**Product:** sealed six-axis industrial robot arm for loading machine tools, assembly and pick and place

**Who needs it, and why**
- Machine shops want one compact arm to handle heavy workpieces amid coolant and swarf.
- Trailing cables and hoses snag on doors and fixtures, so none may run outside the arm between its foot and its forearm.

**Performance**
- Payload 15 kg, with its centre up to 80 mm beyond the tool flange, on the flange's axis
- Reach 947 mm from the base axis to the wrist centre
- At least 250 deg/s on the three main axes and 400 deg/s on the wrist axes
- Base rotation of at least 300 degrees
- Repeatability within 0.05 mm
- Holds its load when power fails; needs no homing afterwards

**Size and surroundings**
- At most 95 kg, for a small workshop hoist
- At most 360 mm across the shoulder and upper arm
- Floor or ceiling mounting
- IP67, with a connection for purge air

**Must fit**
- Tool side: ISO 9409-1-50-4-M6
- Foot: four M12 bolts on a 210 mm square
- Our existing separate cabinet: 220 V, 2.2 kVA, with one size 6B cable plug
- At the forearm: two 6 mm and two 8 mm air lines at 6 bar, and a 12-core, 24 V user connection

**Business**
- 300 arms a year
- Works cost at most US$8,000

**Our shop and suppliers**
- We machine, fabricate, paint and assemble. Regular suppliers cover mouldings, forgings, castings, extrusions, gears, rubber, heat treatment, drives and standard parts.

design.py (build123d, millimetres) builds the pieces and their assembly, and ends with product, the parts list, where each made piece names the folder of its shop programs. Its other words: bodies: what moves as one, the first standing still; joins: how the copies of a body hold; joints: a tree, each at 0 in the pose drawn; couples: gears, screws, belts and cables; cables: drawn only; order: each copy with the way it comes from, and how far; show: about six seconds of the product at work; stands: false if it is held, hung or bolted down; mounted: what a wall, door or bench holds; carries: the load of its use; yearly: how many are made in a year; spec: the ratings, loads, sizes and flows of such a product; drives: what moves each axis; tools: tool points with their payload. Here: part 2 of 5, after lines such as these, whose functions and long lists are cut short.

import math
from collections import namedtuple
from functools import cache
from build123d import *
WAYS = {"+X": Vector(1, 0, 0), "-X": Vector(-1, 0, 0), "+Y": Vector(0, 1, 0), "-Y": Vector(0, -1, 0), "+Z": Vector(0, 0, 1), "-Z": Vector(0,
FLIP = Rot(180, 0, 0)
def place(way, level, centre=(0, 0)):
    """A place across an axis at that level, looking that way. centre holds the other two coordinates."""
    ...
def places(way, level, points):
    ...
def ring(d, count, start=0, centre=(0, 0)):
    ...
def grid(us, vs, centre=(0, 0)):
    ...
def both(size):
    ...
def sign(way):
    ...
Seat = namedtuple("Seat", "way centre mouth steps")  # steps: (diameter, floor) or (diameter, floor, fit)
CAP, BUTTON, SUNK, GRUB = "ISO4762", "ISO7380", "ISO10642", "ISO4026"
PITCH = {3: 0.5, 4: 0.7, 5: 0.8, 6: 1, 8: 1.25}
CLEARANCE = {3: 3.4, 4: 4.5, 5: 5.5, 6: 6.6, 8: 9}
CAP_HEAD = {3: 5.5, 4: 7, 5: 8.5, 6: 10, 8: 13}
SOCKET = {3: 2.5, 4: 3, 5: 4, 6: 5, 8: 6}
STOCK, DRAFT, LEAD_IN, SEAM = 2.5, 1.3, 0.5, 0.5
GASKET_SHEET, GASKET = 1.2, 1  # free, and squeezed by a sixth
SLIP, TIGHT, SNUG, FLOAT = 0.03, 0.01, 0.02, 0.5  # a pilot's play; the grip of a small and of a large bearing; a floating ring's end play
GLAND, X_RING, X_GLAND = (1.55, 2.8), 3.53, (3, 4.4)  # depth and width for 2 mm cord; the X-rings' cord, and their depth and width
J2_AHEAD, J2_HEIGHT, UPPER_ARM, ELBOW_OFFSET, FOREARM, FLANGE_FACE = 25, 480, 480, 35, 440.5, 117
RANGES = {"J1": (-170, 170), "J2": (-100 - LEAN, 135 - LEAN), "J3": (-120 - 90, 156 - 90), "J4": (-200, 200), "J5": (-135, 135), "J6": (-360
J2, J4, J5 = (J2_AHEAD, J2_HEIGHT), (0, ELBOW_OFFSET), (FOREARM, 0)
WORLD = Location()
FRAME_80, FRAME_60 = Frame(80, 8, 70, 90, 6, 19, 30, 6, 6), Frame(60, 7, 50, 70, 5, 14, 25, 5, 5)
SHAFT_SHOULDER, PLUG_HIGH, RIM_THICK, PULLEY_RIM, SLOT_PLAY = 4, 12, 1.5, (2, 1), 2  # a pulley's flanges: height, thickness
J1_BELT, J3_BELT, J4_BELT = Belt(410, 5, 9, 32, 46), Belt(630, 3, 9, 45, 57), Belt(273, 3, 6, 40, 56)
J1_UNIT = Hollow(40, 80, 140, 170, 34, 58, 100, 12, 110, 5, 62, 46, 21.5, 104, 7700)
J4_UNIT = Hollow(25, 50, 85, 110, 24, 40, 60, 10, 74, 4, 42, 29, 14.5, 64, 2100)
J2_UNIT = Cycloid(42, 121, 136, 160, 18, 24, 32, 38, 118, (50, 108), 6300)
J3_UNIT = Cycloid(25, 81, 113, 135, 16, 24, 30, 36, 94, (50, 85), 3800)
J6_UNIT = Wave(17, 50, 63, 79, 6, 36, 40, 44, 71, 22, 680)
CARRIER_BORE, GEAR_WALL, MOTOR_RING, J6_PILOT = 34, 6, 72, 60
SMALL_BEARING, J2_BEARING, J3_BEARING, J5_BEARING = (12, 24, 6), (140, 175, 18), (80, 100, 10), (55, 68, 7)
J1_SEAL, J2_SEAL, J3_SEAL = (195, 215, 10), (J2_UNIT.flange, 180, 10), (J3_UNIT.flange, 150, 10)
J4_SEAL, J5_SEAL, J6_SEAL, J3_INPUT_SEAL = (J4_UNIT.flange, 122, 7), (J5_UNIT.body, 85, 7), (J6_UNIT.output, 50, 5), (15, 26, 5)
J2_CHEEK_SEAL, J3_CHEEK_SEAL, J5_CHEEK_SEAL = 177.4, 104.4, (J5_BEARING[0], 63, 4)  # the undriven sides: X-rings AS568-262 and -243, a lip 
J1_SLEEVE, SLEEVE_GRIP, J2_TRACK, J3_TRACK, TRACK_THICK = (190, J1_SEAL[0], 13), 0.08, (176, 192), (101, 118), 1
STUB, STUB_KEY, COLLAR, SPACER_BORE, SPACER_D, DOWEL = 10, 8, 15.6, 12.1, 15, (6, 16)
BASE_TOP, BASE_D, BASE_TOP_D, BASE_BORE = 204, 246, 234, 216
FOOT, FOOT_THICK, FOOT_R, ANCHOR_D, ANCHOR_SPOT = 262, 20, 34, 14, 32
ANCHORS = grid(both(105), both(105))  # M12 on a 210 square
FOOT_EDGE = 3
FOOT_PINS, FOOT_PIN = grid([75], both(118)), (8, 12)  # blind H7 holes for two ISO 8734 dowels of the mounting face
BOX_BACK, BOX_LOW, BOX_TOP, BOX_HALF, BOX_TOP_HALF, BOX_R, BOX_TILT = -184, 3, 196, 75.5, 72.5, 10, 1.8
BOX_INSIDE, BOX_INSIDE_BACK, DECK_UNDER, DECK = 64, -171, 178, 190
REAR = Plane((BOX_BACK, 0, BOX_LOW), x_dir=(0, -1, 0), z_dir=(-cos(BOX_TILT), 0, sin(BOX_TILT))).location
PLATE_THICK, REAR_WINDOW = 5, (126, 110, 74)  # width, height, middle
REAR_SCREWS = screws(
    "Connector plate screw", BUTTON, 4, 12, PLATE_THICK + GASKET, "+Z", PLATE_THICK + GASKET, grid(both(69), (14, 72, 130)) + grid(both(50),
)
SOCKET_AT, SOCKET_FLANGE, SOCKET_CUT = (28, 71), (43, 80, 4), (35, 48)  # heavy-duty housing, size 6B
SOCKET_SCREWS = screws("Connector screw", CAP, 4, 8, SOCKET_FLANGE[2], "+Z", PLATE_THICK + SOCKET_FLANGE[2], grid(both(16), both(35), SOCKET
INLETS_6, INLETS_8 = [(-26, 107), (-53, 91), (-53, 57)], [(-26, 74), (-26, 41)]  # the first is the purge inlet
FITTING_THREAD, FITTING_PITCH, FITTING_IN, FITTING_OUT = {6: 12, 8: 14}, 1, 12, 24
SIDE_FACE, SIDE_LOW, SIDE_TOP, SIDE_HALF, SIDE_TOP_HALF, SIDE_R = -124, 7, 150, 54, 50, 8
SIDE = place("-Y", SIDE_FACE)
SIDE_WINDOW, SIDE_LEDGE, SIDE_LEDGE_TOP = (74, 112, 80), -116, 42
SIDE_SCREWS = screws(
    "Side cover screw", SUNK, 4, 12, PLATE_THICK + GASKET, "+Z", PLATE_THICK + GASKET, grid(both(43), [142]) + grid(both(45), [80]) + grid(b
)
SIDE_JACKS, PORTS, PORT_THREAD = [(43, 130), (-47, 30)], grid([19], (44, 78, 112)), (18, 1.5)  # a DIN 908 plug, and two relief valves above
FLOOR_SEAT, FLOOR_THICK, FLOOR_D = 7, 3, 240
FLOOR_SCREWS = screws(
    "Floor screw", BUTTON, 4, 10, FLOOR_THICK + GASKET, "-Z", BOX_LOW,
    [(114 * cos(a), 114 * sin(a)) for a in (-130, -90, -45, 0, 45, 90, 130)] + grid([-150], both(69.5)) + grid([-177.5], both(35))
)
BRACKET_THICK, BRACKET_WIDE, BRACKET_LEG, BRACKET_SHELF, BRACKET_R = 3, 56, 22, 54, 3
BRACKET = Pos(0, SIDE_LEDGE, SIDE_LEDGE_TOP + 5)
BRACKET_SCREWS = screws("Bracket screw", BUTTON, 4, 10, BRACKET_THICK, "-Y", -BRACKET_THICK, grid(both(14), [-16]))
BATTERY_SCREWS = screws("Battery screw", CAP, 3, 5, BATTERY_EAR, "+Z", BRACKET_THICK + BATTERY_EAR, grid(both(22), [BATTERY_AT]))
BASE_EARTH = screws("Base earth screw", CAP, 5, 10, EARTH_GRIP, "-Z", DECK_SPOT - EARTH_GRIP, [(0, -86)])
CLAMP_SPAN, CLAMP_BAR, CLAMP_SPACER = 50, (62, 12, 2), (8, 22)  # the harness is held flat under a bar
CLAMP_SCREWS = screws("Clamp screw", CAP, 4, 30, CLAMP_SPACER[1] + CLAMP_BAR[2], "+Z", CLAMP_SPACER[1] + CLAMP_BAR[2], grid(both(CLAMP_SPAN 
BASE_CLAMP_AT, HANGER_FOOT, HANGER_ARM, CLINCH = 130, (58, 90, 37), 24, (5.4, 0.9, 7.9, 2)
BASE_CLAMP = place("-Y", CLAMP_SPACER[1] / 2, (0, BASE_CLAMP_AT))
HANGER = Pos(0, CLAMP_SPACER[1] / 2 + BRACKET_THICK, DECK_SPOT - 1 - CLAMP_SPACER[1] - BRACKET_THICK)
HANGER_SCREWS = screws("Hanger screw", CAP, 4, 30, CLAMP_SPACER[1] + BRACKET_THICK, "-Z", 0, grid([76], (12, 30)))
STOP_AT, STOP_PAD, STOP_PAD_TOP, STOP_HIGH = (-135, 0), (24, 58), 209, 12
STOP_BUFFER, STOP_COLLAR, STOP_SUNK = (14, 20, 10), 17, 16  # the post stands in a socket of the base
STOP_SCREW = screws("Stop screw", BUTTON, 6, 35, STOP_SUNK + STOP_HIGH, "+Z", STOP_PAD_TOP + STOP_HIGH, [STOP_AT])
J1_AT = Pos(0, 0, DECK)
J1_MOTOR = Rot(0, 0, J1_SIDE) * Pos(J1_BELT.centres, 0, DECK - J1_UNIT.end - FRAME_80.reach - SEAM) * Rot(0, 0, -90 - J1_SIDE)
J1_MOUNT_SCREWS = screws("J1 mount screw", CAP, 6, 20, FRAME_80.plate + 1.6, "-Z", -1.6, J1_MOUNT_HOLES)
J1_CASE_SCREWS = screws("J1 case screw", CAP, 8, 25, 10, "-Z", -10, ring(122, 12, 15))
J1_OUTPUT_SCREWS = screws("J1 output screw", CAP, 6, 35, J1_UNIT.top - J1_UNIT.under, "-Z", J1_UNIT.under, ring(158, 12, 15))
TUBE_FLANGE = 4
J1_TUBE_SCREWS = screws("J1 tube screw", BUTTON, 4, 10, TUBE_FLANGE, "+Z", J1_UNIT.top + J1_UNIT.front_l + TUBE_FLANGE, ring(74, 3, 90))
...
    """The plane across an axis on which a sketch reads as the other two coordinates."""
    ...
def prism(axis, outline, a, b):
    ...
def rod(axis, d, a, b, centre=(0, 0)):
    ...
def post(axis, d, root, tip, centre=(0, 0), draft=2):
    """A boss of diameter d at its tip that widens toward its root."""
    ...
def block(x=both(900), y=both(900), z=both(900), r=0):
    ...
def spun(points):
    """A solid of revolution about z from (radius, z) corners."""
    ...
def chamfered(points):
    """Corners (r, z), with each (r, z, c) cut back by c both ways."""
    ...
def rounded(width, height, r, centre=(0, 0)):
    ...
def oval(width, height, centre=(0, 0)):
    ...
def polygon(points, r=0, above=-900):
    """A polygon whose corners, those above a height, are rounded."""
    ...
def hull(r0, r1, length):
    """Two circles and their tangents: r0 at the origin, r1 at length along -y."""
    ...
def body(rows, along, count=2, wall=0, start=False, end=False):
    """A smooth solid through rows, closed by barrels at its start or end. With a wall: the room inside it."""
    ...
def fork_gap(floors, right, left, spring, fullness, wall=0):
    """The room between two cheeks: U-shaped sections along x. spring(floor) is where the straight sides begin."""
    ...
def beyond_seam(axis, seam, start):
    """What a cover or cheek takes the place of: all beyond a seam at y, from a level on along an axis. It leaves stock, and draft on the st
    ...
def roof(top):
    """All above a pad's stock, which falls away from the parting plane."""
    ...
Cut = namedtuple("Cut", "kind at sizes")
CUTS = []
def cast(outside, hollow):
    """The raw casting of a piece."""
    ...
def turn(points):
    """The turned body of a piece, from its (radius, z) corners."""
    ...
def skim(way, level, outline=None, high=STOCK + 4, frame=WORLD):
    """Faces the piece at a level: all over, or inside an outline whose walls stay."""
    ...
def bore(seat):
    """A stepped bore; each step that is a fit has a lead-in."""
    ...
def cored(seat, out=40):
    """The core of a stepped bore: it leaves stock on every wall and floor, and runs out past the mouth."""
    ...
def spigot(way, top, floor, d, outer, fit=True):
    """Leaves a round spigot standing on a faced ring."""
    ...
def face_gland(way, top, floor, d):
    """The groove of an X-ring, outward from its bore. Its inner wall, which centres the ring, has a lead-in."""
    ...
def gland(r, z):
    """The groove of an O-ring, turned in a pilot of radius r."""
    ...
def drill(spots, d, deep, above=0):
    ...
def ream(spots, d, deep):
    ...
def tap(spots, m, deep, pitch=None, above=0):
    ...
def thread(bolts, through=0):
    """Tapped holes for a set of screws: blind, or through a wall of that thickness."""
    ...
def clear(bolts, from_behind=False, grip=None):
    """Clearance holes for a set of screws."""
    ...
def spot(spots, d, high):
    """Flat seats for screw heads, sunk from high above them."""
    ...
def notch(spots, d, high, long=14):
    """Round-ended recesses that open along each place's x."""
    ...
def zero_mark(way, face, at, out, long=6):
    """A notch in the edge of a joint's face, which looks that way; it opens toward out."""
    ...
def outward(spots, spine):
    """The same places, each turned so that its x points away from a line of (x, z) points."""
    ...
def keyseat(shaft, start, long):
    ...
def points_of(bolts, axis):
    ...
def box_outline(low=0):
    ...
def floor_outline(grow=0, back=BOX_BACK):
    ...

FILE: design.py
def base_room_outline():
    with BuildSketch() as outline:
        Circle(BASE_BORE / 2)
        with Locations((BOX_INSIDE_BACK / 2, 0)):
            Rectangle(-BOX_INSIDE_BACK, 2 * BOX_INSIDE)
        fillet(outline.vertices(), 6)
    return outline.sketch


@cache
def base_outside():
    with BuildPart() as casting:
        add(
            spun(
                [
                    (0, 0), (BASE_D / 2 + 3, 0), (BASE_D / 2 + 2.5, FOOT_THICK), (BASE_D / 2, FOOT_THICK + 3),
                    (BASE_TOP_D / 2, STOP_PAD_TOP + STOCK), (0, STOP_PAD_TOP + STOCK)
                ]
            )
        )
        foot = extrude(flat("Z", -STOCK) * rounded(FOOT, FOOT, FOOT_R), FOOT_THICK + STOCK, taper=DRAFT, mode=Mode.PRIVATE).solid()
        add(foot.fillet(FOOT_EDGE, foot.faces().sort_by(Axis.Z)[-1].edges()))
        rear_box = prism("X", Pos(0, BOX_LOW) * box_outline(-BOX_LOW - STOCK), BOX_BACK - 10, -80)
        add(rear_box - block(z=(STOCK, 50)).moved(REAR))
        side_boss = polygon(
            [(-SIDE_HALF - 2, -STOCK), (SIDE_HALF + 2, -STOCK), (SIDE_TOP_HALF + 2, SIDE_TOP + 3), (-SIDE_TOP_HALF - 2, SIDE_TOP + 3)], SIDE_R + 2, above=50
        )
        add(prism("Y", side_boss, SIDE_FACE - 12, -90) - block(z=(0, 50)).moved(place("-Y", SIDE_FACE - STOCK, (0, SIDE_TOP)) * Rot(-DRAFT, 0, 0)))
        pad = rounded(STOP_PAD[0] + 12, STOP_PAD[1], 4, (STOP_AT[0] + 6, 0))
        extrude(flat("Z", BOX_TOP - 2) * pad, STOP_PAD_TOP + STOCK - BOX_TOP + 2, taper=2)
    return casting.part


@cache
def base_hollow():
    room = prism("Z", base_room_outline(), -60, DECK_UNDER)
    mount = J1_MOUNT_SCREWS.on(J1_MOTOR)
    with BuildPart() as core:
        add(room.fillet(5, room.faces().sort_by(Axis.Z)[-1].edges()))
        add(block((BOX_INSIDE_BACK + 1, -124), both(BOX_INSIDE - 1), (150, BOX_TOP - 10), 5))
        add([post("Z", 16, BOX_TOP, mount.mouths[0].position.Z - STOCK, at) for at in points_of(mount, "Z")], mode=Mode.SUBTRACT)
        add(post("Z", STOP_BUFFER[1] + 2, BOX_TOP, DECK_UNDER + 1, STOP_AT), mode=Mode.SUBTRACT)
        add(block(both(40), (-130, -103), (FLOOR_SEAT + 8, SIDE_LEDGE_TOP), 3), mode=Mode.SUBTRACT)
        add(prism("Z", rounded(*REAR_WINDOW[:2], 8, (0, REAR_WINDOW[2])), -25, 40).moved(REAR))
        top = SIDE_WINDOW[2] + SIDE_WINDOW[1] / 2
        add(prism("Y", rounded(SIDE_WINDOW[0], top - SIDE_LEDGE_TOP, 8, (0, (top + SIDE_LEDGE_TOP) / 2)), -160, -92))
        add(cored(BASE_SEAT._replace(steps=BASE_SEAT.steps[1:])))  # the rim is cast level with the stop's pad, to stand on
    return core.part


def make_base():
    mount = J1_MOUNT_SCREWS.on(J1_MOTOR)
    with BuildPart() as base:
        cast(base_outside(), base_hollow())
        # Underside: feet, the floor plate's recess, the J1 motor's posts
        skim("-Z", 0)
        skim("-Z", FLOOR_SEAT, floor_outline(1, BOX_BACK - 30), high=FLOOR_SEAT + 1)
        ream(places("-Z", 0, FOOT_PINS), *FOOT_PIN)
        thread(FLOOR_SCREWS)
        spot(mount.mouths, 18, 5)
        thread(mount)
        spot(J1_CASE_SCREWS.on(J1_AT).places + BASE_EARTH.mouths + HANGER_SCREWS.on(HANGER).mouths, 18, 4)
        thread(BASE_EARTH, through=10)
        thread(HANGER_SCREWS.on(HANGER))
        # Top: reducer seat, seal bore, stop, anchors
        skim("+Z", STOP_PAD_TOP)
        bore(BASE_SEAT)
        clear(J1_CASE_SCREWS.on(J1_AT), from_behind=True)
        zero_mark("+Z", BASE_TOP, (0, BASE_TOP_D / 2), "+Y")
        spot(STOP_SCREW.mouths, STOP_BUFFER[0], STOP_SUNK + 1)
        thread(STOP_SCREW)
        spot(places("+Z", FOOT_THICK - 2, ANCHORS), ANCHOR_SPOT, 4)
        drill([at * FLIP for at in places("+Z", 0, ANCHORS)], ANCHOR_D, FOOT_THICK + 1)
        # Rear and side openings
        skim("+Z", 0, frame=REAR)
        thread(REAR_SCREWS.on(REAR))
        skim("-Y", SIDE_FACE, rounded(2 * SIDE_HALF + 6, 220, 10.5, (0, 70)), high=12)
        skim("-Y", SIDE_LEDGE, rounded(*SIDE_WINDOW[:2], 8, (0, SIDE_WINDOW[2])), high=9)
        thread(SIDE_SCREWS.on(SIDE))
        thread(BRACKET_SCREWS.on(BRACKET))
    return base.part


# ================================================================ Shoulder


@cache
def shoulder_skin(wall=0):
    return body(SHOULDER_ROWS, "Z", 13, wall, end=True)


def saddle(wall=0):
    return fork_gap(SADDLE, -FORK - 8, FORK, lambda floor: floor + 20, 3.5, wall)


@cache
def shoulder_outside():
    with BuildPart() as casting:
        add(shoulder_skin())
        add([beyond_seam("Z", -FORK, SUPPORT_LOW), beyond_seam("Z", LEFT_SEAM, LEFT_LOW)], mode=Mode.SUBTRACT)
        add(rod("Z", BASE_TOP_D, NECK - STOCK, NECK))
        add(rod("Z", J1_SLEEVE[0] + 2 * STOCK, SKIRT - STOCK, NECK))
        extrude(Plane.XZ * polygon(LUG, 3), LUG_HALF, both=True, taper=3)
    return casting.part


@cache
def shoulder_hollow():
    window = rounded(140, 28, 8, (-1, LEFT_LOW + 23))
    room = shoulder_skin(SHOULDER_WALL) & block(y=(-FORK + 22, LEFT_SEAM - 8), z=(SHOULDER_FLOOR, 420))
    with BuildPart() as core:
        add(room - saddle(SHOULDER_WALL) - rod("Y", J2_SEAL[1] + 14, FORK, 200, J2))
        add([rod("Y", 16, LEFT_SEAM - 20, 200, at) for at in points_of(LEFT_COVER_SCREWS, "Y")[3:]], mode=Mode.SUBTRACT)
        add(prism("Y", window, FORK + 20, 200))
        add(prism("Y", rounded(*SHOULDER_WINDOW[:2], 10, SHOULDER_WINDOW[2]), -140, -50))
        add(spun(chamfered([(0, NECK + 9), (107, NECK + 9, 4), (103, DECK + J1_UNIT.top - STOCK, 4), (0, DECK + J1_UNIT.top - STOCK)])))
        add(cored(SKIRT_SEAT))
        add(saddle())
        add(cored(J2_CHEEK_SEAT, 10))
    return core.part


def make_shoulder():
    with BuildPart() as shoulder:
        cast(shoulder_outside(), shoulder_hollow())
        # J1: skirt for the seal's sleeve, seat for the reducer's output
        skim("-Z", SKIRT)
        spigot("-Z", SKIRT, NECK, J1_SLEEVE[0] + SLEEVE_GRIP, BASE_TOP_D + 6)
        zero_mark("-Z", NECK, (0, BASE_TOP_D / 2), "+Y")
        bore(SKIRT_SEAT)
        thread(J1_OUTPUT_SCREWS.on(J1_AT))
        # Right: the support's face, and in line with it the J2 seat
        skim("-Y", -FORK, rounded(320, 200, 12, (0, SUPPORT_LOW + 100)), high=45)
        thread(SUPPORT_SCREWS)
        ream(places("-Y", -FORK, SUPPORT_DOWELS), DOWEL[0], DOWEL[1] / 2)
        bore(J2_CHEEK_SEAT)
        zero_mark("-Y", FORK, (J2_AHEAD + 106, J2_HEIGHT), "+X")
        # Left: the cover's face
        skim("+Y", LEFT_SEAM, rounded(320, 320, 12, (15, LEFT_LOW + 160)), high=25)
        output = J2_OUTPUT_SCREWS.on(place("+Y", LINK_SEAT, J2))
        spot(output.places, 14, 3)
        clear(output)
        thread(J2_PLUGS, through=21)
        thread(LEFT_COVER_SCREWS)
    return shoulder.part


def beyond_end(low, seam, way):
    """All below a cover's square end, which leans by the draft."""
    return block(z=(-400, 0)).moved(Pos(0, seam, low) * Rot(sign(way) * DRAFT, 0, 0))


@cache
def support_casting():
    with BuildPart() as casting:
        add(shoulder_skin() & block(y=(SUPPORT_FACE - STOCK, -FORK + STOCK)))
        add(beyond_end(SUPPORT_LOW + SEAM, -FORK, "-Y"), mode=Mode.SUBTRACT)
        window = [flat("Y", y) * rounded(wide, top - sill, 10, (SHOULDER_WINDOW[2][0], (sill + top) / 2)) for y, wide, sill, top in SUPPORT_WINDOW]
        loft(window, ruled=True, mode=Mode.SUBTRACT)
        add(post("Y", J2_BEARING[1] - 16, SUPPORT_FACE - 6, -FORK + 6, J2), mode=Mode.SUBTRACT)
    return casting.part


def make_shoulder_support():
    with BuildPart() as support:
        add(support_casting())
        skim("-Y", SUPPORT_FACE)
        spot(SUPPORT_SCREWS.places, 14, 10)
        thread(RIGHT_COVER_SCREWS)
        thread(LOW_COVER_SCREWS)
        thread(CLAMP_SCREWS.on(SUPPORT_CLAMP))
        thread(SHOULDER_EARTH)
        skim("+Y", -FORK)
        bore(SUPPORT_SEAT)
        clear(SUPPORT_SCREWS, from_behind=True)
        ream(places("+Y", -FORK, SUPPORT_DOWELS), DOWEL[0], DOWEL[1] / 2 + 1)
    return support.part


@cache
def shoulder_cover_casting(way):
    """Its outside, and the pocket that a core leaves."""
    s = sign(way)
    seam, low, bolts = (LEFT_SEAM, LEFT_LOW, [LEFT_COVER_SCREWS]) if s > 0 else (SUPPORT_FACE, SUPPORT_LOW, [RIGHT_COVER_SCREWS, LOW_COVER_SCREWS])
    room = shoulder_skin(COVER_WALL) & block(y=(seam - s * 10, s * 200))
    with BuildPart() as pocket:
        add(room - block(z=(-400, 0)).moved(Pos(0, seam, low + SEAM + COVER_WALL) * Rot(s * 3, 0, 0)))
        for at in outward([at for b in bolts for at in b.mouths], SHOULDER_SPINE):
            extrude(Plane(at * Pos(0, 0, -11)) * rounded(40, 17, 8.4, (11.5, 0)), 70, taper=-2, mode=Mode.SUBTRACT)
    with BuildPart() as casting:
        add(shoulder_skin() & block(y=(seam - s * STOCK, s * 200)))
        add(beyond_end(low + SEAM + 0.1, seam, way), mode=Mode.SUBTRACT)
    return casting.part, pocket.part


def make_right_shoulder_cover():
    with BuildPart() as cover:
        cast(*shoulder_cover_casting("-Y"))
        skim("+Y", SUPPORT_FACE)
        for bolts in (RIGHT_COVER_SCREWS, LOW_COVER_SCREWS):
            clear(bolts, from_behind=True)
        notch(outward(RIGHT_COVER_SCREWS.places, SHOULDER_SPINE), 10, 32)
        notch(outward(LOW_COVER_SCREWS.places, SHOULDER_SPINE), 10, 14)
    return cover.part


def make_left_shoulder_cover():
    with BuildPart() as cover:
        cast(*shoulder_cover_casting("+Y"))
        skim("-Y", LEFT_SEAM)
        clear(LEFT_COVER_SCREWS, from_behind=True)
        notch(outward(LEFT_COVER_SCREWS.places, SHOULDER_SPINE), 10, 20)
    return cover.part


# ================================================================ Upper arm


@cache
def arm_skin(wall=0):
    return body(ARM_ROWS, "Z", 17, wall, start=True).fuse(body(CHEEK_ROWS, "Z", 2, wall, end=True))


def crotch(wall=0):
    return fork_gap(CROTCH, -FORK, FORK, lambda floor: CROTCH_TOP, 0.85, wall).fuse(block((60, 120), both(FORK + wall), (CROTCH_TOP + 5, 630)))


def channel(wall=0):
    return Solid.make_loft([Wire([Edge.make_ellipse(40 + wall, 70 + wall, Plane((floor + 40, 0, level)))]) for level, floor in CHANNEL])


def cheek_end(way):
    """The round lower end of a cheek, which stands out of the flare."""
    return post("Y", 2 * CHEEK_END_R, sign(way) * 105, sign(way) * (ARM_SEAM + 6), CHEEK_END, DRAFT).moved(CHEEK)


def cheek_pocket(boss_r):
    with BuildSketch() as outline:
        add(hull(CHEEK_TOP_R - 6, CHEEK_END_R - 6, J3_BELT.centres))
        with Locations(*ARM_COVER_HOLES):
            Circle(7, mode=Mode.SUBTRACT)
        if boss_r:
            Circle(boss_r, mode=Mode.SUBTRACT)
            Rectangle(200, 60, mode=Mode.SUBTRACT)
    return outline.sketch


def cast_hub(bearing, seal, cheek):
    """The stock for a bearing hub and for the land round it, on a link's right side."""
    return [post("Y", bearing[0] + 2 * STOCK, -FORK + 6, -FORK - bearing[2] - STOCK), post("Y", seal + LAND_RIM, -FORK + 6, cheek + 1 - STOCK)]


def bearing_hub(bearing, seal, cheek):
    """Journal and shoulder for the inner ring; a land 1 mm off the cheek, with the X-ring's groove."""
    spigot("-Y", -FORK - bearing[2], -FORK, bearing[0] + SNUG, bearing[0] + 44)
    spigot("-Y", -FORK, cheek + 1, bearing[0] + 6, seal + 26, fit=False)
    face_gland("-Y", cheek + 1, cheek + X_GLAND[0], seal)


@cache
def arm_outside():
    with BuildPart() as casting:
        add(arm_skin())
        add(cheek_end("+Y"))
        add(block(y=(ARM_SEAM + STOCK, 300)), mode=Mode.SUBTRACT)
        add(beyond_seam("Z", SPLIT, SPLIT_LOW), mode=Mode.SUBTRACT)
        add(cast_hub(J2_BEARING, J2_CHEEK_SEAL, -FORK))
    return casting.part


@cache
def arm_hollow():
    ledge = J3_MOTOR.position.Y + STOCK
    with BuildPart() as core:
        add(arm_skin(ARM_WALL) & block(y=(-FORK + 10, 110), z=(-200, CROTCH_TOP - 5)))
        add(crotch(ARM_WALL), mode=Mode.SUBTRACT)
        add(channel(ARM_WALL), mode=Mode.SUBTRACT)
        add(block(y=(SPLIT + ARM_WALL, -200), z=(SPLIT_LOW - ARM_WALL + STOCK, 400)), mode=Mode.SUBTRACT)
        add([block((s * 33, s * 90), (SPLIT + 21, SPLIT), (CHEEK_END[1] - 33, CHEEK_END[1] + 33), 4).moved(CHEEK) for s in both(1)], mode=Mode.SUBTRACT)
        add(rod("Y", J2_UNIT.flange + 8, J2_MOTOR_FACE, 120), mode=Mode.SUBTRACT)
        add(rod("Y", 102, J2_MOTOR_FACE - STOCK, 60), mode=Mode.SUBTRACT)
        add(prism("Y", cheek_pocket(CHEEK_TOP_R - 2), CHEEK_FLOOR, 190).moved(CHEEK))
        add([block((s * 34, s * 69), (CHEEK_FLOOR + 8, ledge), (CHEEK_END[1] - 28, CHEEK_END[1] + 28), 3).moved(CHEEK) for s in both(1)], mode=Mode.SUBTRACT)
        add(prism("Y", rounded(*CHEEK_WINDOW[:2], 12, CHEEK_WINDOW[2]), -130, -35).moved(CHEEK))
        add(rod("Y", J2_HUB_BORE, -160, -70))
        add(cored(J2_CASE_SEAT))
        add(crotch())
        add(channel())
        add(cored(J3_CHEEK_SEAT, 10))
        add(rod("Y", J3_BORE - 2 * STOCK, 110, 190, (0, UPPER_ARM)))
    return core.part


def make_upper_arm():
    output = J3_OUTPUT_SCREWS.on(CHEEK * UNIT_AT)
    with BuildPart() as arm:
        cast(arm_outside(), arm_hollow())
        # Left: cover face, J2 reducer and motor seats, J3 input and motor seats
        skim("+Y", ARM_SEAM)
        thread(LEFT_ARM_SCREWS.on(CHEEK))
        bore(J2_CASE_SEAT)
        thread(J2_CASE_SCREWS.on(UNIT_AT))
        tap(places("+Y", J2_MOTOR_FACE + J2_MOTOR_WALL, points_of(J2_MOTOR_SCREWS.on(J2_MOTOR), "Y")), FRAME_80.m, J2_MOTOR_WALL + 5)
        bore(J3_INPUT_SEAT)
        clear(output)
        thread(J3_CARTRIDGE_SCREWS.on(CHEEK * J3_INPUT), through=10)
        thread(J3_INLET.on(CHEEK), through=21)
        skim("+Y", J3_MOTOR.position.Y, rounded(108, 76, 11, CHEEK_END), frame=CHEEK)
        thread(J3_MOUNT_SCREWS.on(CHEEK * J3_MOTOR))
        zero_mark("+Y", BARREL, (105, 0), "+X")
        # Right: bearing hub, J2 motor face, the right cheek's face, and in line with it the J3 seat
        skim("-Y", -FORK - J2_BEARING[2], rounded(190, 190, 60))
        bearing_hub(J2_BEARING, J2_CHEEK_SEAL, -FORK)
        spot([place("-Y", J2_MOTOR_FACE)], 104, 4)
        skim("-Y", SPLIT, rounded(260, 230, 12, (-30, SPLIT_LOW + 115)), high=50)
        thread(CHEEK_SCREWS.on(CHEEK))
        ream([CHEEK * at for at in places("-Y", SPLIT, CHEEK_DOWELS)], DOWEL[0], DOWEL[1] / 2)
        bore(J3_CHEEK_SEAT)
        zero_mark("-Y", FORK, (0, UPPER_ARM + CHEEK_TOP_R + 1), "+Z")
    return arm.part


@cache
def cheek_outside():
    with BuildPart() as casting:
        add(arm_skin() & block(y=(-300, SPLIT + STOCK), z=(SPLIT_LOW - 10, 700)))
        add(cheek_end("-Y"))
        add(block(y=(-ARM_SEAM - STOCK, -300)), mode=Mode.SUBTRACT)
        add(beyond_end(SPLIT_LOW + SEAM, SPLIT, "-Y"), mode=Mode.SUBTRACT)
    return casting.part


@cache
def cheek_hollow():
    with BuildPart() as core:
        add(prism("Y", cheek_pocket(0), -190, -CHEEK_FLOOR).moved(CHEEK))
        add(post("Y", J3_BEARING[1] + 14, -CHEEK_FLOOR + 1, -104, (0, UPPER_ARM), 20), mode=Mode.SUBTRACT)
        add([block(both(CLAMP_BAR[0] / 2), both(6), (-14, STOCK), 2).moved(CHEEK * at) for at in [*CHEEK_CLAMPS, COUPLING_AT]], mode=Mode.SUBTRACT)
        add(prism("Y", rounded(*CHEEK_WINDOW[:2], 12, CHEEK_WINDOW[2]), -110, -30).moved(CHEEK))
        add(crotch() - post("Y", J3_CHEEK_SEAL + LAND_RIM, -FORK - 2, CHEEK_LAND + STOCK, (0, UPPER_ARM)))
        add(cored(CHEEK_SEAT, 10))
    return core.part

def make_arm_cheek():
    with BuildPart() as cheek:
        cast(cheek_outside(), cheek_hollow())
        skim("-Y", -ARM_SEAM)
        thread(RIGHT_ARM_SCREWS.on(CHEEK))
        spot(CHEEK_SCREWS.on(CHEEK).places, 18, 4)
        for at, bolts in [*[(at, CLAMP_SCREWS) for at in CHEEK_CLAMPS], (COUPLING_AT, COUPLING_SCREWS)]:
            skim("+Z", 0, rounded(CLAMP_BAR[0] + 14, 24, 10.5), high=4, frame=CHEEK * at)
            thread(bolts.on(CHEEK * at))
        skim("+Y", SPLIT)
        clear(CHEEK_SCREWS.on(CHEEK), from_behind=True)
        ream([CHEEK * at for at in places("+Y", SPLIT, CHEEK_DOWELS)], DOWEL[0], DOWEL[1] / 2 + 1)
        skim("+Y", CHEEK_LAND, rounded(132, 132, 60, (0, UPPER_ARM)))
        bore(CHEEK_SEAT)
    return cheek.part


def arm_cover_skin(s, wall=0):
    half = ARM_COVER_TOP - ARM_SEAM + 6
    rows = [(CHEEK_END[1], -CHEEK_END_R - 1, CHEEK_END_R + 1, half, 8, 8, 6, 6, 23, 2), (0, -CHEEK_TOP_R - 0.5, CHEEK_TOP_R + 0.5, half, 8, 8, 6, 6, 21, 2)]
    return body(rows, "Z", 2, wall, start=True, end=True).moved(Pos(0, s * (ARM_SEAM - 6), 0))


@cache
def arm_cover_casting(way):
    s = sign(way)
    with BuildPart() as pocket:
        add(arm_cover_skin(s, ARM_COVER_WALL))
        for at in outward(places(way, s * (ARM_SEAM - 8), ARM_COVER_HOLES), [(0, 0), CHEEK_END]):
            extrude(Plane(at) * rounded(30, 16, 7.9, (7, 0)), 40, taper=-2, mode=Mode.SUBTRACT)
        for x, z in ARM_PADS if s < 0 else ():
            extrude(flat("Y", -PAD_FACE + 17) * rounded(76, 16, 7.9, (x, z)), 20, taper=-3, mode=Mode.SUBTRACT)
    with BuildPart() as casting:
        add(arm_cover_skin(s) & block(y=(s * (ARM_SEAM - STOCK), s * 200)))
        for at in ARM_PADS if s < 0 else ():
            add(
                Solid.make_loft(
                    [(flat("Y", y) * oval(PAD[0] + grow, PAD[1] + grow, at)).wire() for y, grow in ((-PAD_FACE + 11, 2), (-PAD_FACE - STOCK, -0.5))]
                )
            )
    return casting.part, pocket.part


def make_right_arm_cover():
    with BuildPart() as cover:
        cast(*arm_cover_casting("-Y"))
        skim("+Y", -ARM_SEAM)
        clear(RIGHT_ARM_SCREWS, from_behind=True)
        skim("-Y", -PAD_FACE)
        notch(outward(RIGHT_ARM_SCREWS.places, [(0, 0), CHEEK_END]), 10, 14)
        for m, deep, off in PAD_HOLES:
            tap(places("-Y", -PAD_FACE, [(x + u, z) for x, z in ARM_PADS for u in both(off)]), m, deep)
    return cover.part


def make_left_arm_cover():
    with BuildPart() as cover:
        cast(*arm_cover_casting("+Y"))
        skim("-Y", ARM_SEAM)
        clear(LEFT_ARM_SCREWS, from_behind=True)
        notch(outward(LEFT_ARM_SCREWS.places, [(0, 0), CHEEK_END]), 10, 14)
    return cover.part


# ================================================================ Elbow


@cache
def elbow_skin(wall=0):
    return body(ELBOW_ROWS, "X", 9, wall, start=True)


@cache
def elbow_outside():
    with BuildPart() as casting:
        add(elbow_skin() & block(x=(ELBOW_SEAM - STOCK, 200)))
        add(rod("X", 2 * ELBOW_ROWS[-1][3], ELBOW_FRONT, ELBOW_FRONT + STOCK, J4))
        add(prism("Z", oval(PAD[1], PAD[0]), ELBOW_PAD_TOP - 12, ELBOW_PAD_TOP + 9) - roof(ELBOW_PAD_TOP))
        add(cast_hub(J3_BEARING, J3_CHEEK_SEAL, CHEEK_LAND))
    return casting.part


def elbow_opening():
    return polygon(ELBOW_OPENING + [(-y, z) for y, z in ELBOW_OPENING[::-1]], 7)


@cache
def elbow_hollow():
    seat, motor = J4_MOTOR.position.X + FRAME_60.plate, J4_MOTOR.position.Z
    with BuildPart() as core:
        add(elbow_skin(ELBOW_WALL) & block(x=(ELBOW_SEAM + 13, J4_DECK - 6), y=both(FORK - 10)))
        add(rod("Y", J3_UNIT.flange + 2, 56, 100), mode=Mode.SUBTRACT)
        add(rod("X", 92, J4_DECK_BACK - STOCK, 90, J4) - rod("X", rim_d(J4_BELT) + 15, 50, 90, (0, motor)), mode=Mode.SUBTRACT)  # clear of the motor's pulley
        add([block((seat - STOCK, 95), (s * 32, s * 47), [motor + z for z in J4_RIBS], 3) for s in both(1)], mode=Mode.SUBTRACT)
        add(block(both(10), both(40), (ELBOW_PAD_TOP - 18, 130), 4), mode=Mode.SUBTRACT)
        add([rod("X", J4_UNIT.back + 6, 50, J4_DECK_BACK + 1, J4), prism("X", elbow_opening(), -130, -40)])
        add(rod("Y", J3_HUB_BORE, -150, -70))
        add(cored(J4_SEAT))
        add(cored(J3_CASE_SEAT))
    return core.part


def make_elbow():
    case, mount = J4_CASE_SCREWS.on(Pos(0, 0, ELBOW_OFFSET) * J4_AT), J4_MOUNT_SCREWS.on(J4_MOUNT)
    with BuildPart() as elbow:
        cast(elbow_outside(), elbow_hollow())
        # J3: reducer seat on the left, bearing hub on the right
        bore(J3_CASE_SEAT)
        thread(J3_CASE_SCREWS.on(UNIT_AT))
        zero_mark("+Y", BARREL, (0, CHEEK_TOP_R + 1), "+Z", 16)
        skim("-Y", -FORK - J3_BEARING[2])
        bearing_hub(J3_BEARING, J3_CHEEK_SEAL, CHEEK_LAND)
        # J4: reducer seat in front, its screws and the motor's ribs from behind
        skim("+X", ELBOW_FRONT)
        bore(J4_SEAT)
        zero_mark("+X", ELBOW_FRONT, (0, ELBOW_OFFSET + ELBOW_ROWS[-1][3]), "+Z")
        clear(case, from_behind=True)
        skim("-X", ELBOW_SEAM)
        thread(ELBOW_COVER_SCREWS)
        thread(ANCHOR_SCREWS.on(ANCHOR))
        thread(J3_OUTLET, through=-ELBOW_SEAM - J3_UNIT.body / 2)
        spot(case.places, 14, 4)
        skim("-X", mount.mouths[0].position.X, rounded(102, 45, 10.5, (0, J4_MOTOR.position.Z + sum(J4_RIBS) / 2)), high=4)
        thread(mount)
        # Accessory pad
        skim("+Z", ELBOW_PAD_TOP)
        for m, deep, off in PAD_HOLES:
            tap(places("+Z", ELBOW_PAD_TOP, grid([0], both(off))), m, deep)
    return elbow.part


@cache
def elbow_cover_casting():
    with BuildPart() as pocket:
        add(elbow_skin(4) & block(x=(-200, ELBOW_SEAM + 6)))
        for y, z in points_of(ELBOW_COVER_SCREWS, "X"):
            extrude(flat("X", ELBOW_SEAM + 7) * rounded(46, 14, 6.9, (y + math.copysign(16, y), z)), -45, taper=-2, mode=Mode.SUBTRACT)
    with BuildPart() as casting:
        add(elbow_skin() & block(x=(-200, ELBOW_SEAM + STOCK)))
    return casting.part, pocket.part


def make_elbow_cover():
    with BuildPart() as cover:
        cast(*elbow_cover_casting())
        skim("+X", ELBOW_SEAM)
        clear(ELBOW_COVER_SCREWS, from_behind=True)
        spot(ELBOW_COVER_SCREWS.places, 8, 16)
    return cover.part


# ================================================================ Forearm and wrist


@cache
def fore_skin(wall=0):
    return body(FORE_ROWS, "X", 11, wall, end=True)


def wrist_gap(wall=0):
    """The fork, and the two scoops that the wrist's nose swings back into."""
    with BuildSketch() as scoop:
        SlotCenterToCenter(100, 2 * (WRIST_FORK + wall))
    sweeps = [prism("Z", Pos(50, 0) * scoop.sketch, 0, s * 200).moved(Pos(FOREARM, 0, 0) * Rot(0, s * (90 - RANGES["J5"][1]), 0)) for s in both(1)]
    return block((FORE_CROTCH - wall, 600), both(WRIST_FORK + wall), both(100)).fuse(*sweeps)


def trough(wall=0):
    return rod("X", 2 * (TROUGH_R + wall), TROUGH_END - wall * 1.4, 420, (0, TROUGH_AXIS))


@cache
def fore_outside():
    x0, x1, y1 = OUTLET_PAD
    with BuildPart() as casting:
        add(fore_skin())
        add([beyond_seam("X", seam, FORE_COVER_BACK) for seam in both(FORE_SEAM)], mode=Mode.SUBTRACT)
        add(rod("X", 2 * FORE_ROWS[0][3], ROOT - STOCK, ROOT))
        add(prism("Z", oval(*FORE_PAD, (FORE_PAD_AT, 0)), FORE_PAD_TOP - 7, FORE_PAD_TOP + 9) - roof(FORE_PAD_TOP))
        add(
            prism(
                "Z", polygon([(x0 - 1, 0), (x0, -2), (x1, -2), (x1 + 1, 0), (x1, y1), (x0, y1)], 11, above=9), OUTLET_TOP - 9, OUTLET_TOP + 9
            ) - roof(OUTLET_TOP)
        )
    return casting.part


@cache
def fore_hollow():
    with BuildPart() as core:
        add(fore_skin(FORE_WALL) & block(x=(ROOT_WALL, FORE_CROTCH - 15), y=both(FORE_SEAM - 6)))
        add(prism("Y", polygon([(160, -38), (200, -50), (341, -50), (341, 50), (200, 50), (160, 38)], 8), -120, 120))
        add(wrist_gap(FORE_WALL), mode=Mode.SUBTRACT)
        add(trough(FORE_WALL), mode=Mode.SUBTRACT)
        for s in both(1):
            add([rod("Y", 12, s * (FORE_SEAM - 14), s * 130, at) for at in FORE_ROOT_HOLES + FORE_COVER_HOLES[:2]], mode=Mode.SUBTRACT)
        for frame in (J5_MOUNT, J6_MOUNT):
            for u, v in points_of(WRIST_MOUNT_SCREWS, "Z"):
                add(prism("Z", rounded(14, 34, 6.9, (u, v + math.copysign(10, v))), -17, STOCK).moved(frame), mode=Mode.SUBTRACT)
        add(block((FORE_PAD_AT - 7, FORE_PAD_AT + 7), both(22), (FORE_PAD_TOP - 15, 90), 3), mode=Mode.SUBTRACT)
        add(block(OUTLET_PAD[:2], (2, OUTLET_PAD[2]), (PORT_CEILING, 90), 3), mode=Mode.SUBTRACT)
        add([wrist_gap(), trough(), cored(ROOT_SEAT), cored(J5_CASE_SEAT, 60), cored(J5_BEARING_SEAT, 60)])
    return core.part


def make_forearm():
    with BuildPart() as forearm:
        cast(fore_outside(), fore_hollow())
        for way, seat, frame in (("-Y", J5_CASE_SEAT, J5_MOUNT), ("+Y", J5_BEARING_SEAT, J6_MOUNT)):
            skim(way, sign(way) * FORE_SEAM, rounded(400, 200, 12, (FORE_COVER_BACK + 200, 0)), high=22)
            thread(FORE_SCREWS[way])
            thread(ROOT_SCREWS[way])
            bore(seat)
            skim("+Z", 0, rounded(72, 101, 10.5), high=12, frame=frame)
            thread(WRIST_MOUNT_SCREWS.on(frame))
        thread(J5_CASE_SCREWS.on(Pos(FOREARM, 0, 0) * J5_AT), through=8)
        skim("-X", ROOT)
        bore(ROOT_SEAT)
        zero_mark("-X", ROOT, (0, FORE_ROWS[0][3]), "+Z")
        thread(J4_OUTPUT_SCREWS.on(J4_AT))
        # Accessory pad, air outlets, user socket
        skim("+Z", FORE_PAD_TOP)
        tap(places("+Z", FORE_PAD_TOP, grid([FORE_PAD_AT], both(PAD_HOLES[1][2]))), *PAD_HOLES[1][:2])
        skim("+Z", OUTLET_TOP, rounded(OUTLET_PAD[1] - OUTLET_PAD[0] + 16, 60, 11, (sum(OUTLET_PAD[:2]) / 2, 12)))
        for size, points in ((6, OUTLETS_6), (8, OUTLETS_8)):
            spot(places("+Z", PORT_SEAT, points), size + 2 * OUTLET_WALL + 0.5, OUTLET_TOP - PORT_SEAT + 1)
            tap(places("+Z", PORT_SEAT, points), PORT_M, PORT_SEAT - PORT_CEILING + 3, FITTING_PITCH)
        zero_mark("+Z", FORE_ROWS[-1][2], (FOREARM, -WRIST_FORK - 1), "+Y")
        tap([place("+X", TROUGH_END, USER_AT)], USER_THREAD[0], 11, USER_THREAD[1])
    return forearm.part


FORE_SPINE = [(FORE_COVER_BACK, 0), J5]


@cache
def fore_cover_casting(way):
    s = sign(way)
    lean = Rot(0, 0, -s * DRAFT)
    with BuildPart() as pocket:
        add(fore_skin(FORE_COVER_WALL) & block(y=(s * (FORE_SEAM - 6), s * 200)))
        add(block(x=(-400, 0)).moved(Pos(FORE_COVER_BACK + SEAM + FORE_COVER_WALL, s * FORE_SEAM, 0) * lean * lean), mode=Mode.SUBTRACT)
        for at in outward(places(way, s * (FORE_SEAM - 7), FORE_COVER_HOLES + FORE_ROOT_HOLES + FORE_JACK_HOLES), FORE_SPINE):
            extrude(Plane(at) * rounded(30, 12, 5.9, (9, 0)), 45, taper=-2, mode=Mode.SUBTRACT)
        add([post("Y", 8, s * SIDE_PAD_FACE, s * (SIDE_PAD_FACE - 8), at, 4) for at in SIDE_PAD_HOLES], mode=Mode.SUBTRACT)  # they keep the pad's holes blind
    with BuildPart() as casting:
        add(fore_skin() & block(y=(s * (FORE_SEAM - STOCK), s * 200)))
        add(block(x=(-400, 0)).moved(Pos(FORE_COVER_BACK + SEAM + 0.1, s * FORE_SEAM, 0) * lean), mode=Mode.SUBTRACT)
        extrude(Plane(place(way, s * (SIDE_PAD_FACE - 4), (SIDE_PAD_AT, 0))) * rounded(*SIDE_PAD, 5.4), 4 + STOCK, taper=3)
    return casting.part, pocket.part


def make_forearm_cover():
    """One cover serves both sides, turned over."""
    with BuildPart() as cover:
        cast(*fore_cover_casting("-Y"))
        skim("+Y", -FORE_SEAM)
        for bolts in (FORE_SCREWS["-Y"], ROOT_SCREWS["-Y"]):
            clear(bolts, from_behind=True)
        tap(places("+Y", -FORE_SEAM, FORE_JACK_HOLES), 4, 10)
        for bolts in (FORE_SCREWS["-Y"], ROOT_SCREWS["-Y"]):
            notch(outward(bolts.places, FORE_SPINE), 8, 16)
        spot(JACK_SCREWS["-Y"].places, 8, 12)
        skim("-Y", -SIDE_PAD_FACE, rounded(30, 60, 11, (SIDE_PAD_AT + 6, 0)))
        tap(places("-Y", -SIDE_PAD_FACE, SIDE_PAD_HOLES), *SIDE_PAD_THREAD)
    return cover.part


@cache
def wrist_outside():
    with BuildPart() as casting:
        for s in both(1):
            add(post("Y", 2 * WRIST_R - 2, 0, s * (WRIST_HALF + STOCK), draft=DRAFT))
        add(rod("X", NOSE_D, 0, NOSE + STOCK))
    return casting.part


@cache
def wrist_hollow():
    floor, rim = WRIST_LEFT_SEAT.steps[0][1] + STOCK, WRIST_R - 8
    with BuildPart() as core:
        add(
            spun(
                chamfered(
                    [
                        (0, floor), (rim - 3, floor, 3), (rim, floor + 12), (rim, WRIST_HALF - 8, 3),
                        (30, WRIST_HALF - 8, 2), (28, MITRE_SEAT + 2), (0, MITRE_SEAT + 2)
                    ]
                )
            ).moved(CROSS_AXIS)
        )
        add(rod("X", J6_PILOT + 2 * NOSE_WALL, MITRE_SEAT + 2, NOSE), mode=Mode.SUBTRACT)
        add([cored(WRIST_RIGHT_SEAT), cored(WRIST_LEFT_SEAT), cored(NOSE_SEAT)])
    return core.part


def make_wrist():
    with BuildPart() as wrist:
        cast(wrist_outside(), wrist_hollow())
        skim("-Y", -WRIST_HALF)
        bore(WRIST_RIGHT_SEAT)
        ream([J5_AT * at * FLIP for at in J5_DOWELS], J5_DOWEL[0] - SNUG, J5_OUTPUT_SCREWS.grip + 0.5)
        zero_mark("-Y", -WRIST_HALF, (0, WRIST_R - 1), "+Z")
        skim("+Y", WRIST_HALF)
        bore(WRIST_LEFT_SEAT)
        thread(MITRE_SCREWS.on(CROSS_AXIS))
        clear(J5_OUTPUT_SCREWS.on(J5_AT))
        skim("+X", NOSE)
        bore(NOSE_SEAT)
        thread(MITRE_SCREWS.on(NOSE_AXIS))
        thread(J6_CASE_SCREWS.on(J6_AT))
        tap(places("-X", -WRIST_R, points_of(WRIST_PLUGS, "X")), WRIST_PLUGS.m, 11)
    return wrist.part


# ================================================================ Plates and gaskets


def pierced(outline, holes=(), d=0, windows=(), slots=(), turn_by=0):
    with BuildSketch() as blank:
        add(outline)
        add(list(windows), mode=Mode.SUBTRACT) if windows else None
        if holes:
            with Locations(*holes):
                Circle(d / 2, mode=Mode.SUBTRACT)
        if slots:
            with Locations(*slots):
                SlotCenterToCenter(2 * SLOT_PLAY, d, rotation=turn_by, mode=Mode.SUBTRACT)
    return blank.sketch


def sheet(blank, thick):
    """The flat blank of a piece, as it is cut from sheet."""
    CUTS.append(Cut("sheet", WORLD, dict(blank=blank, thick=thick)))
    extrude(blank, thick, dir=(0, 0, 1))


def side_outline():
    return polygon([(-SIDE_HALF, SIDE_LOW), (SIDE_HALF, SIDE_LOW), (SIDE_TOP_HALF, SIDE_TOP), (-SIDE_TOP_HALF, SIDE_TOP)], SIDE_R)


def make_floor_plate():
    with BuildPart() as plate:
        sheet(pierced(floor_outline(), points_of(FLOOR_SCREWS, "Z"), CLEARANCE[4]), FLOOR_THICK)
    return plate.part


def make_floor_gasket():
    with BuildPart() as gasket:
        sheet(pierced(floor_outline(), points_of(FLOOR_SCREWS, "Z"), CLEARANCE[4], [base_room_outline()]), GASKET_SHEET)
    return gasket.part


def make_rear_gasket():
    with BuildPart() as gasket:
        window = rounded(*REAR_WINDOW[:2], 8, (0, REAR_WINDOW[2]))
        sheet(pierced(box_outline(FLOOR_SEAT - BOX_LOW), points_of(REAR_SCREWS, "Z"), CLEARANCE[4], [window]), GASKET_SHEET)
    return gasket.part


def make_side_gasket():
    with BuildPart() as gasket:
        window = rounded(*SIDE_WINDOW[:2], 8, (0, SIDE_WINDOW[2]))
        sheet(pierced(side_outline(), points_of(SIDE_SCREWS, "Z"), CLEARANCE[4], [window]), GASKET_SHEET)
    return gasket.part


def make_connector_plate():
    with BuildPart() as plate:
        sheet(pierced(box_outline(), windows=[rounded(*SOCKET_CUT, 3, SOCKET_AT)]), PLATE_THICK)
        clear(REAR_SCREWS.on(Pos(0, 0, -GASKET)))
        thread(SOCKET_SCREWS, through=PLATE_THICK)
        for size, points in ((6, INLETS_6), (8, INLETS_8)):
            tap(places("+Z", PLATE_THICK, points), FITTING_THREAD[size], PLATE_THICK + 2.2, FITTING_PITCH)
    return plate.part


def make_side_cover():
    with BuildPart() as cover:
        sheet(side_outline(), PLATE_THICK)
        clear(SIDE_SCREWS.on(Pos(0, 0, -GASKET)))
        tap(places("+Z", PLATE_THICK, SIDE_JACKS), 4, PLATE_THICK + 1.6)
        tap(places("+Z", PLATE_THICK, PORTS), PORT_THREAD[0], PLATE_THICK + 3.3, PORT_THREAD[1])
    return cover.part


def bent_section(shelf, leg):
    """Sheet bent once: a shelf along the sketch's x, and a leg that hangs from it."""
    t = BRACKET_THICK
    with BuildSketch() as outline:
        Polygon((-t, -leg), (0, -leg), (0, 0), (shelf, 0), (shelf, t), (-t, t), align=None)
        fillet(outline.vertices().sort_by_distance((0, 0, 0))[0], BRACKET_R)
        fillet(outline.vertices().sort_by_distance((-t, t, 0))[0], BRACKET_R + t)
    return outline.sketch


def make_battery_bracket():
    with BuildPart() as bracket:
        extrude(Plane.YZ * bent_section(BRACKET_SHELF, BRACKET_LEG), BRACKET_WIDE / 2, both=True)
        add([rod("Y", CLEARANCE[4], -BRACKET_THICK, 0, at) for at in points_of(BRACKET_SCREWS, "Y")], mode=Mode.SUBTRACT)
        thread(BATTERY_SCREWS, through=BRACKET_THICK)
    return bracket.part


def anchor_notches():
    return [rounded(ANCHOR_WIDE - WRAP_SIDE, ANCHOR_NOTCH, 0.5, at) for at in grid(both(ANCHOR_WIDE / 2), [ANCHOR_TIE])]


def make_harness_anchor():
    """A leg, a tongue with two notches for the tie, and a lip."""
    lip = Plane((0, ANCHOR_TONGUE, 0), x_dir=WAYS["-Y"], z_dir=WAYS["-X"])
    with BuildPart() as anchor:
        extrude(Plane.YZ * bent_section(ANCHOR_TONGUE / 2, ANCHOR_LEG), ANCHOR_WIDE / 2, both=True)
        extrude(lip * bent_section(ANCHOR_TONGUE / 2, ANCHOR_LIP), ANCHOR_WIDE / 2, both=True)
        add([prism("Z", outline, 0, BRACKET_THICK) for outline in anchor_notches()], mode=Mode.SUBTRACT)
        add([rod("Y", CLEARANCE[4], -BRACKET_THICK, 0, at) for at in points_of(ANCHOR_SCREWS, "Y")], mode=Mode.SUBTRACT)
    return anchor.part


HANGER_NUTS = points_of(CLAMP_SCREWS.on(HANGER.inverse() * BASE_CLAMP), "Y")


def hanger_arm():
    """The hanger's leg and arm, below its bend."""
    (x0, x1, _), tip, level = HANGER_FOOT, -CLAMP_BAR[0] / 2 - 2, HANGER_NUTS[0][1]
    low, high = level - HANGER_ARM / 2, level + HANGER_ARM / 2
    with BuildSketch() as outline:
        Polygon((x0, -BRACKET_R), (x0, high), (tip, high), (tip, low), (x1, low), (x1, -BRACKET_R), align=None)
        fillet([v for v in outline.vertices() if v.Y < -BRACKET_R - 1], 5)
    return pierced(outline.sketch, HANGER_NUTS, CLINCH[0])


def make_harness_hanger():
    x0, x1, shelf = HANGER_FOOT
    with BuildPart() as hanger:
        extrude(Plane.YZ.offset(x0) * bent_section(shelf, BRACKET_R + 1), x1 - x0)
        add(prism("Y", hanger_arm(), -BRACKET_THICK, 0))
        add([rod("Z", CLEARANCE[4], 0, BRACKET_THICK, at) for at in points_of(HANGER_SCREWS, "Z")], mode=Mode.SUBTRACT)
    return hanger.part


def motor_mount(outline, frame, bolts, slot_angle):
    with BuildPart() as mount:
        blank = pierced(outline, slots=points_of(bolts, "Z"), d=CLEARANCE[bolts.m], turn_by=slot_angle)
        sheet(pierced(blank, [(0, 0)], frame.spigot - 2 * STOCK), frame.plate)
        bore(Seat("-Z", (0, 0), 0, [(frame.spigot, frame.plate + 0.5, "H7")]))
        tap(places("-Z", 0, ring(frame.circle, 4, 45)), frame.m, frame.plate + 2.2 * PITCH[frame.m])
    return mount.part


def make_j1_mount():
    outline = polygon([(-41, -62), (38, -62), (65, 0), (65, 22), (42, 44), (-30, 62), (-52, 62), (-52, 38), (-41, 24)], 7)
    return motor_mount(outline, FRAME_80, J1_MOUNT_SCREWS, 90)


def make_j3_mount():
    return motor_mount(rounded(102, 64, 8), FRAME_60, J3_MOUNT_SCREWS, 90)


def make_j4_mount():
    half = [(31, 48), (-13, 48), (-13, 37), (-31, 27)]
    outline = polygon(half + [(u, -v) for u, v in half[::-1]], 5)
    return motor_mount(outline, FRAME_60, J4_MOUNT_SCREWS, 0)


def make_wrist_mount():
    outline = polygon([(31, -31), (31, 49.5), (-31, 49.5), (-31, -31), (-10, -49.5), (10, -49.5)], 8)
    return motor_mount(outline, FRAME_60, WRIST_MOUNT_SCREWS, 0)


def make_end_washer(m):
    with BuildPart() as washer:
        sheet(pierced(Face(Wire.make_circle(END_WASHERS[m] / 2)), [(0, 0)], CLEARANCE[m]), RIM_THICK)
    return washer.part


def make_seal_track(inside, outside):
    with BuildPart() as track:
        sheet(pierced(Face(Wire.make_circle(outside / 2)), [(0, 0)], inside), TRACK_THICK)
    return track.part


def make_clamp_bar():
    with BuildPart() as bar:
        sheet(pierced(rounded(*CLAMP_BAR[:2], 4), points_of(CLAMP_SCREWS, "Z"), CLEARANCE[4]), CLAMP_BAR[2])
    return bar.part


# ================================================================ Turned pieces


def sleeve(inside, outside, long, c=0.3):
    with BuildPart() as part:
        turn([(inside / 2, 0, c), (outside / 2, 0, c), (outside / 2, long, c), (inside / 2, long, c)])
    return part.part


def make_clamp_spacer():
    return sleeve(CLEARANCE[4], *CLAMP_SPACER)

def make_j3_spacer():
    return sleeve(SPACER_BORE, SPACER_D, J3_SHAFT_END - 2 * SMALL_BEARING[2])


def make_mitre_spacer():
    return sleeve(SPACER_BORE, SPACER_D, MITRE_END - MITRE_SEAT - 2 * SMALL_BEARING[2])


def make_j1_stop():
    """Its collar keeps the buffer on."""
    r, collar, hole, under = (STOP_BUFFER[0] - SLIP) / 2, STOP_COLLAR / 2, CLEARANCE[STOP_SCREW.m] / 2, STOP_BUFFER[2]
    with BuildPart() as stop:
        turn([(hole, -STOP_SUNK), (r, -STOP_SUNK, LEAD_IN), (r, under), (collar, under, 0.3), (collar, STOP_HIGH, 0.5), (hole, STOP_HIGH)])
    return stop.part


def guide_tube(unit, belt, sizes, bolts, tongue=0, guard=0):
    """With a tongue, half of the tube runs on past the flange, and the harness is tied to it."""
    outside, inside, flange = (d / 2 for d in sizes)
    long = unit.top + unit.front_l + unit.end + belt.face + 4.5 + guard
    mouth = [(outside, TUBE_FLANGE), (outside, TUBE_FLANGE + tongue, 0.3), (inside, TUBE_FLANGE + tongue, 0.6)] if tongue else [(inside, TUBE_FLANGE, 2)]
    with BuildPart() as tube:
        turn([(inside, -long, 0.6), (outside, -long, 0.3), (outside, 0), (flange, 0, 0.3), (flange, TUBE_FLANGE, 0.5), *mouth])
        if tongue:
            skim("+Z", TUBE_FLANGE + 1, rounded(42, 24, 4.5, (0, 12)), high=tongue)
        clear(bolts.on(Pos(0, 0, -unit.top - unit.front_l)))
    return tube.part


def make_j1_tube():
    return guide_tube(J1_UNIT, J1_BELT, J1_TUBE, J1_TUBE_SCREWS)


def make_j4_tube():
    return guide_tube(J4_UNIT, J4_BELT, J4_TUBE, J4_TUBE_SCREWS, TONGUE, J4_GUARD)


def bearing_bores(low, top):
    """The inside of a cartridge, from its top down: two bearing seats and the rib between them."""
    r, rib, wide = (SMALL_BEARING[1] - TIGHT) / 2, SMALL_BEARING[1] / 2 - 2, SMALL_BEARING[2]
    return [(r, top, 0.4), (r, top - wide), (rib, top - wide), (rib, low + wide), (r, low + wide), (r, low, 0.4)]


def make_j3_cartridge():
    """The shaft seal sits in its nose, between the grease and the bearings."""
    nose, flange, seat, seal, tip = (J3_BORE - SLIP) / 2, J3_FLANGE[0] / 2, J3_WEB - J3_NOSE, J3_INPUT_SEAL[1] / 2, 1 - J3_COLLAR
    *bores, (r, _, _) = bearing_bores(0, J3_SHAFT_END)
    with BuildPart() as cartridge:
        turn([(nose, tip, LEAD_IN), (nose, seat), (flange, seat, 0.3), (flange, J3_SHAFT_END, 0.3), *bores, (r, -1, 0.2), (seal, -1), (seal, tip, 0.4)])
        gland(nose, J3_GLAND_AT)
        clear(J3_CARTRIDGE_SCREWS)
    return cartridge.part


def make_mitre_cartridge():
    pilot, journal, flange, under = (MITRE_PILOT - SLIP) / 2, (J5_BEARING[0] + SNUG) / 2, MITRE_FLANGE[0] / 2, MITRE_END - MITRE_FLANGE[1]
    with BuildPart() as cartridge:
        turn(
            [
                (pilot, MITRE_SEAT, LEAD_IN), (pilot, WRIST_HALF), (journal, WRIST_HALF, LEAD_IN), (journal, under),
                (flange, under, 0.3), (flange, MITRE_END, 0.3), *bearing_bores(MITRE_SEAT, MITRE_END)
            ]
        )
        gland(pilot, MITRE_GLAND_AT)
        clear(MITRE_SCREWS)
    return cartridge.part


J3_KEYS = [(-J3_COLLAR - J3_GEAR_SEAT + 2, J3_GEAR_KEY), (J3_SHAFT_END + SEAM, J3_PULLEY_KEY)]  # start and length
MITRE_KEYS = [(MITRE_FRONT + 1, STUB_KEY), (MITRE_END + 2, STUB_KEY)]


def make_j3_shaft():
    """The seal slides on from the gear's end, over a taper, and runs on the collar. Bearings and pulley are pressed on one ground journal."""
    r, journal, collar = (SMALL_BEARING[0] - SLIP) / 2, (SMALL_BEARING[0] + TIGHT) / 2, J3_INPUT_SEAL[0] / 2
    low, tip = -J3_COLLAR - J3_GEAR_SEAT, J3_SHAFT_END + PULLEY_LONG - SEAM
    with BuildPart() as shaft:
        turn(
            [
                (0, low), (r, low, LEAD_IN), (r, -J3_COLLAR), (collar - 0.5, -J3_COLLAR), (collar, 1.3 - J3_COLLAR), (collar, 0, 0.3),
                (journal, 0), (journal, tip, 0.4), (0, tip)
            ]
        )
        thread(J3_STUB_SCREW)
        thread(J3_GEAR_SCREW)
        for key in J3_KEYS:
            keyseat(SMALL_BEARING[0], *key)
    return shaft.part


def make_mitre_shaft():
    """A keyed stub for the gear, a collar, the journal of its two bearings, and a keyed stub for the pulley or wave generator."""
    journal, stub, low, tip = (SMALL_BEARING[0] + TIGHT) / 2, (STUB - SLIP) / 2, MITRE_FRONT + SEAM, MITRE_END + MITRE_STUB - SEAM
    with BuildPart() as shaft:
        turn(
            [
                (0, low), (stub, low, LEAD_IN), (stub, MITRE_COLLAR), (COLLAR / 2, MITRE_COLLAR, 0.3), (COLLAR / 2, MITRE_SEAT, 0.3), (journal, MITRE_SEAT),
                (journal, MITRE_END - 0.3, 0.4), (stub, MITRE_END - 0.3), (stub, tip, LEAD_IN), (0, tip)
            ]
        )
        thread(J6_STUB_SCREW)
        thread(MITRE_GEAR_SCREW)
        for key in MITRE_KEYS:
            keyseat(STUB, *key)
    return shaft.part


def make_tool_flange():
    r, recess, spigot_r, boss = (FLANGE_D - 0.02) / 2, FLANGE_RECESS[0] / 2, (FLANGE_SPIGOT[0] - SLIP) / 2, J6_UNIT.output / 2
    floor = FLANGE_LONG - FLANGE_RECESS[1]
    with BuildPart() as flange:
        turn(
            [
                (0, -FLANGE_SPIGOT[1]), (spigot_r, -FLANGE_SPIGOT[1], LEAD_IN), (spigot_r, 0), (boss, 0, 0.3), (boss, 2), (r, 2, 0.5),
                (r, FLANGE_LONG, 0.8), (recess, FLANGE_LONG, LEAD_IN), (recess, floor), (0, floor)
            ]
        )
        spot(FLANGE_SCREWS.places, CAP_HEAD[FLANGE_SCREWS.m] + 0.5, FLANGE_LONG - FLANGE_SCREWS.grip)
        clear(FLANGE_SCREWS)
        tap(places("+Z", FLANGE_LONG, ring(FLANGE_CIRCLE, 4, 45)), 6, FLANGE_LONG + 0.2)
        ream([place("+Z", FLANGE_LONG, (0, FLANGE_CIRCLE / 2))], *FLANGE_PIN)
        notch([place("+Z", 1, (-r - 1, 0)) * Rot(0, 0, 180)], MARK, FLANGE_LONG, 5)
    return flange.part


# ================================================================ Bought parts


@cache
def make_screw(standard, m, length):
    r, tip, head = m / 2, min(0.12 * m, 0.6), CAP_HEAD[m] / 2
    shank = [(0, -length), (r - tip, -length), (r, tip - length)]
    heads = {
        CAP: [(r, 0), (head, 0), (head, 0.9 * m), (0.9 * head, m), (0, m)],
        BUTTON: [(r, 0), (0.95 * m, 0), (0.95 * m, 0.08 * m), (0.86 * m, 0.22 * m), (0.66 * m, 0.41 * m), (0.39 * m, 0.55 * m), (0, 0.55 * m)],
        SUNK: [(r, -0.62 * m), (1.12 * m, 0), (0, 0)],
        GRUB: [(r, 0), (0, 0)],
    }
    top = heads[standard][-1][1]
    with BuildPart() as screw:
        add(spun(shank + heads[standard]))
        with BuildSketch(Plane.XY.offset(top)):
            RegularPolygon(
                {CAP: SOCKET[m], GRUB: m / 2}.get(standard, SOCKET[m - 1 if m in (4, 5, 6) else m] * (0.8 if m == 3 else 1)) / 2, 6, major_radius=False
            )
        extrude(amount=-m * (0.55 if standard == CAP else 0.4), mode=Mode.SUBTRACT)
    return screw.part


def fitted(bolts, frame=WORLD):
    return [frame * at * make_screw(bolts.standard, bolts.m, bolts.length) for at in bolts.places]


def make_washer(inside, outside, thick):
    return spun([(inside / 2, 0), (outside / 2, 0), (outside / 2, thick), (inside / 2, thick)])


def washers(drive):
    inside, outside, thick = {5: (5.3, 10, 1), 6: (6.4, 12, 1.6)}[drive.bolts.m]
    washer = make_washer(inside, outside, thick)
    return [drive.frame * drive.mount * at * Pos(0, 0, -thick) * washer for at in drive.bolts.places]
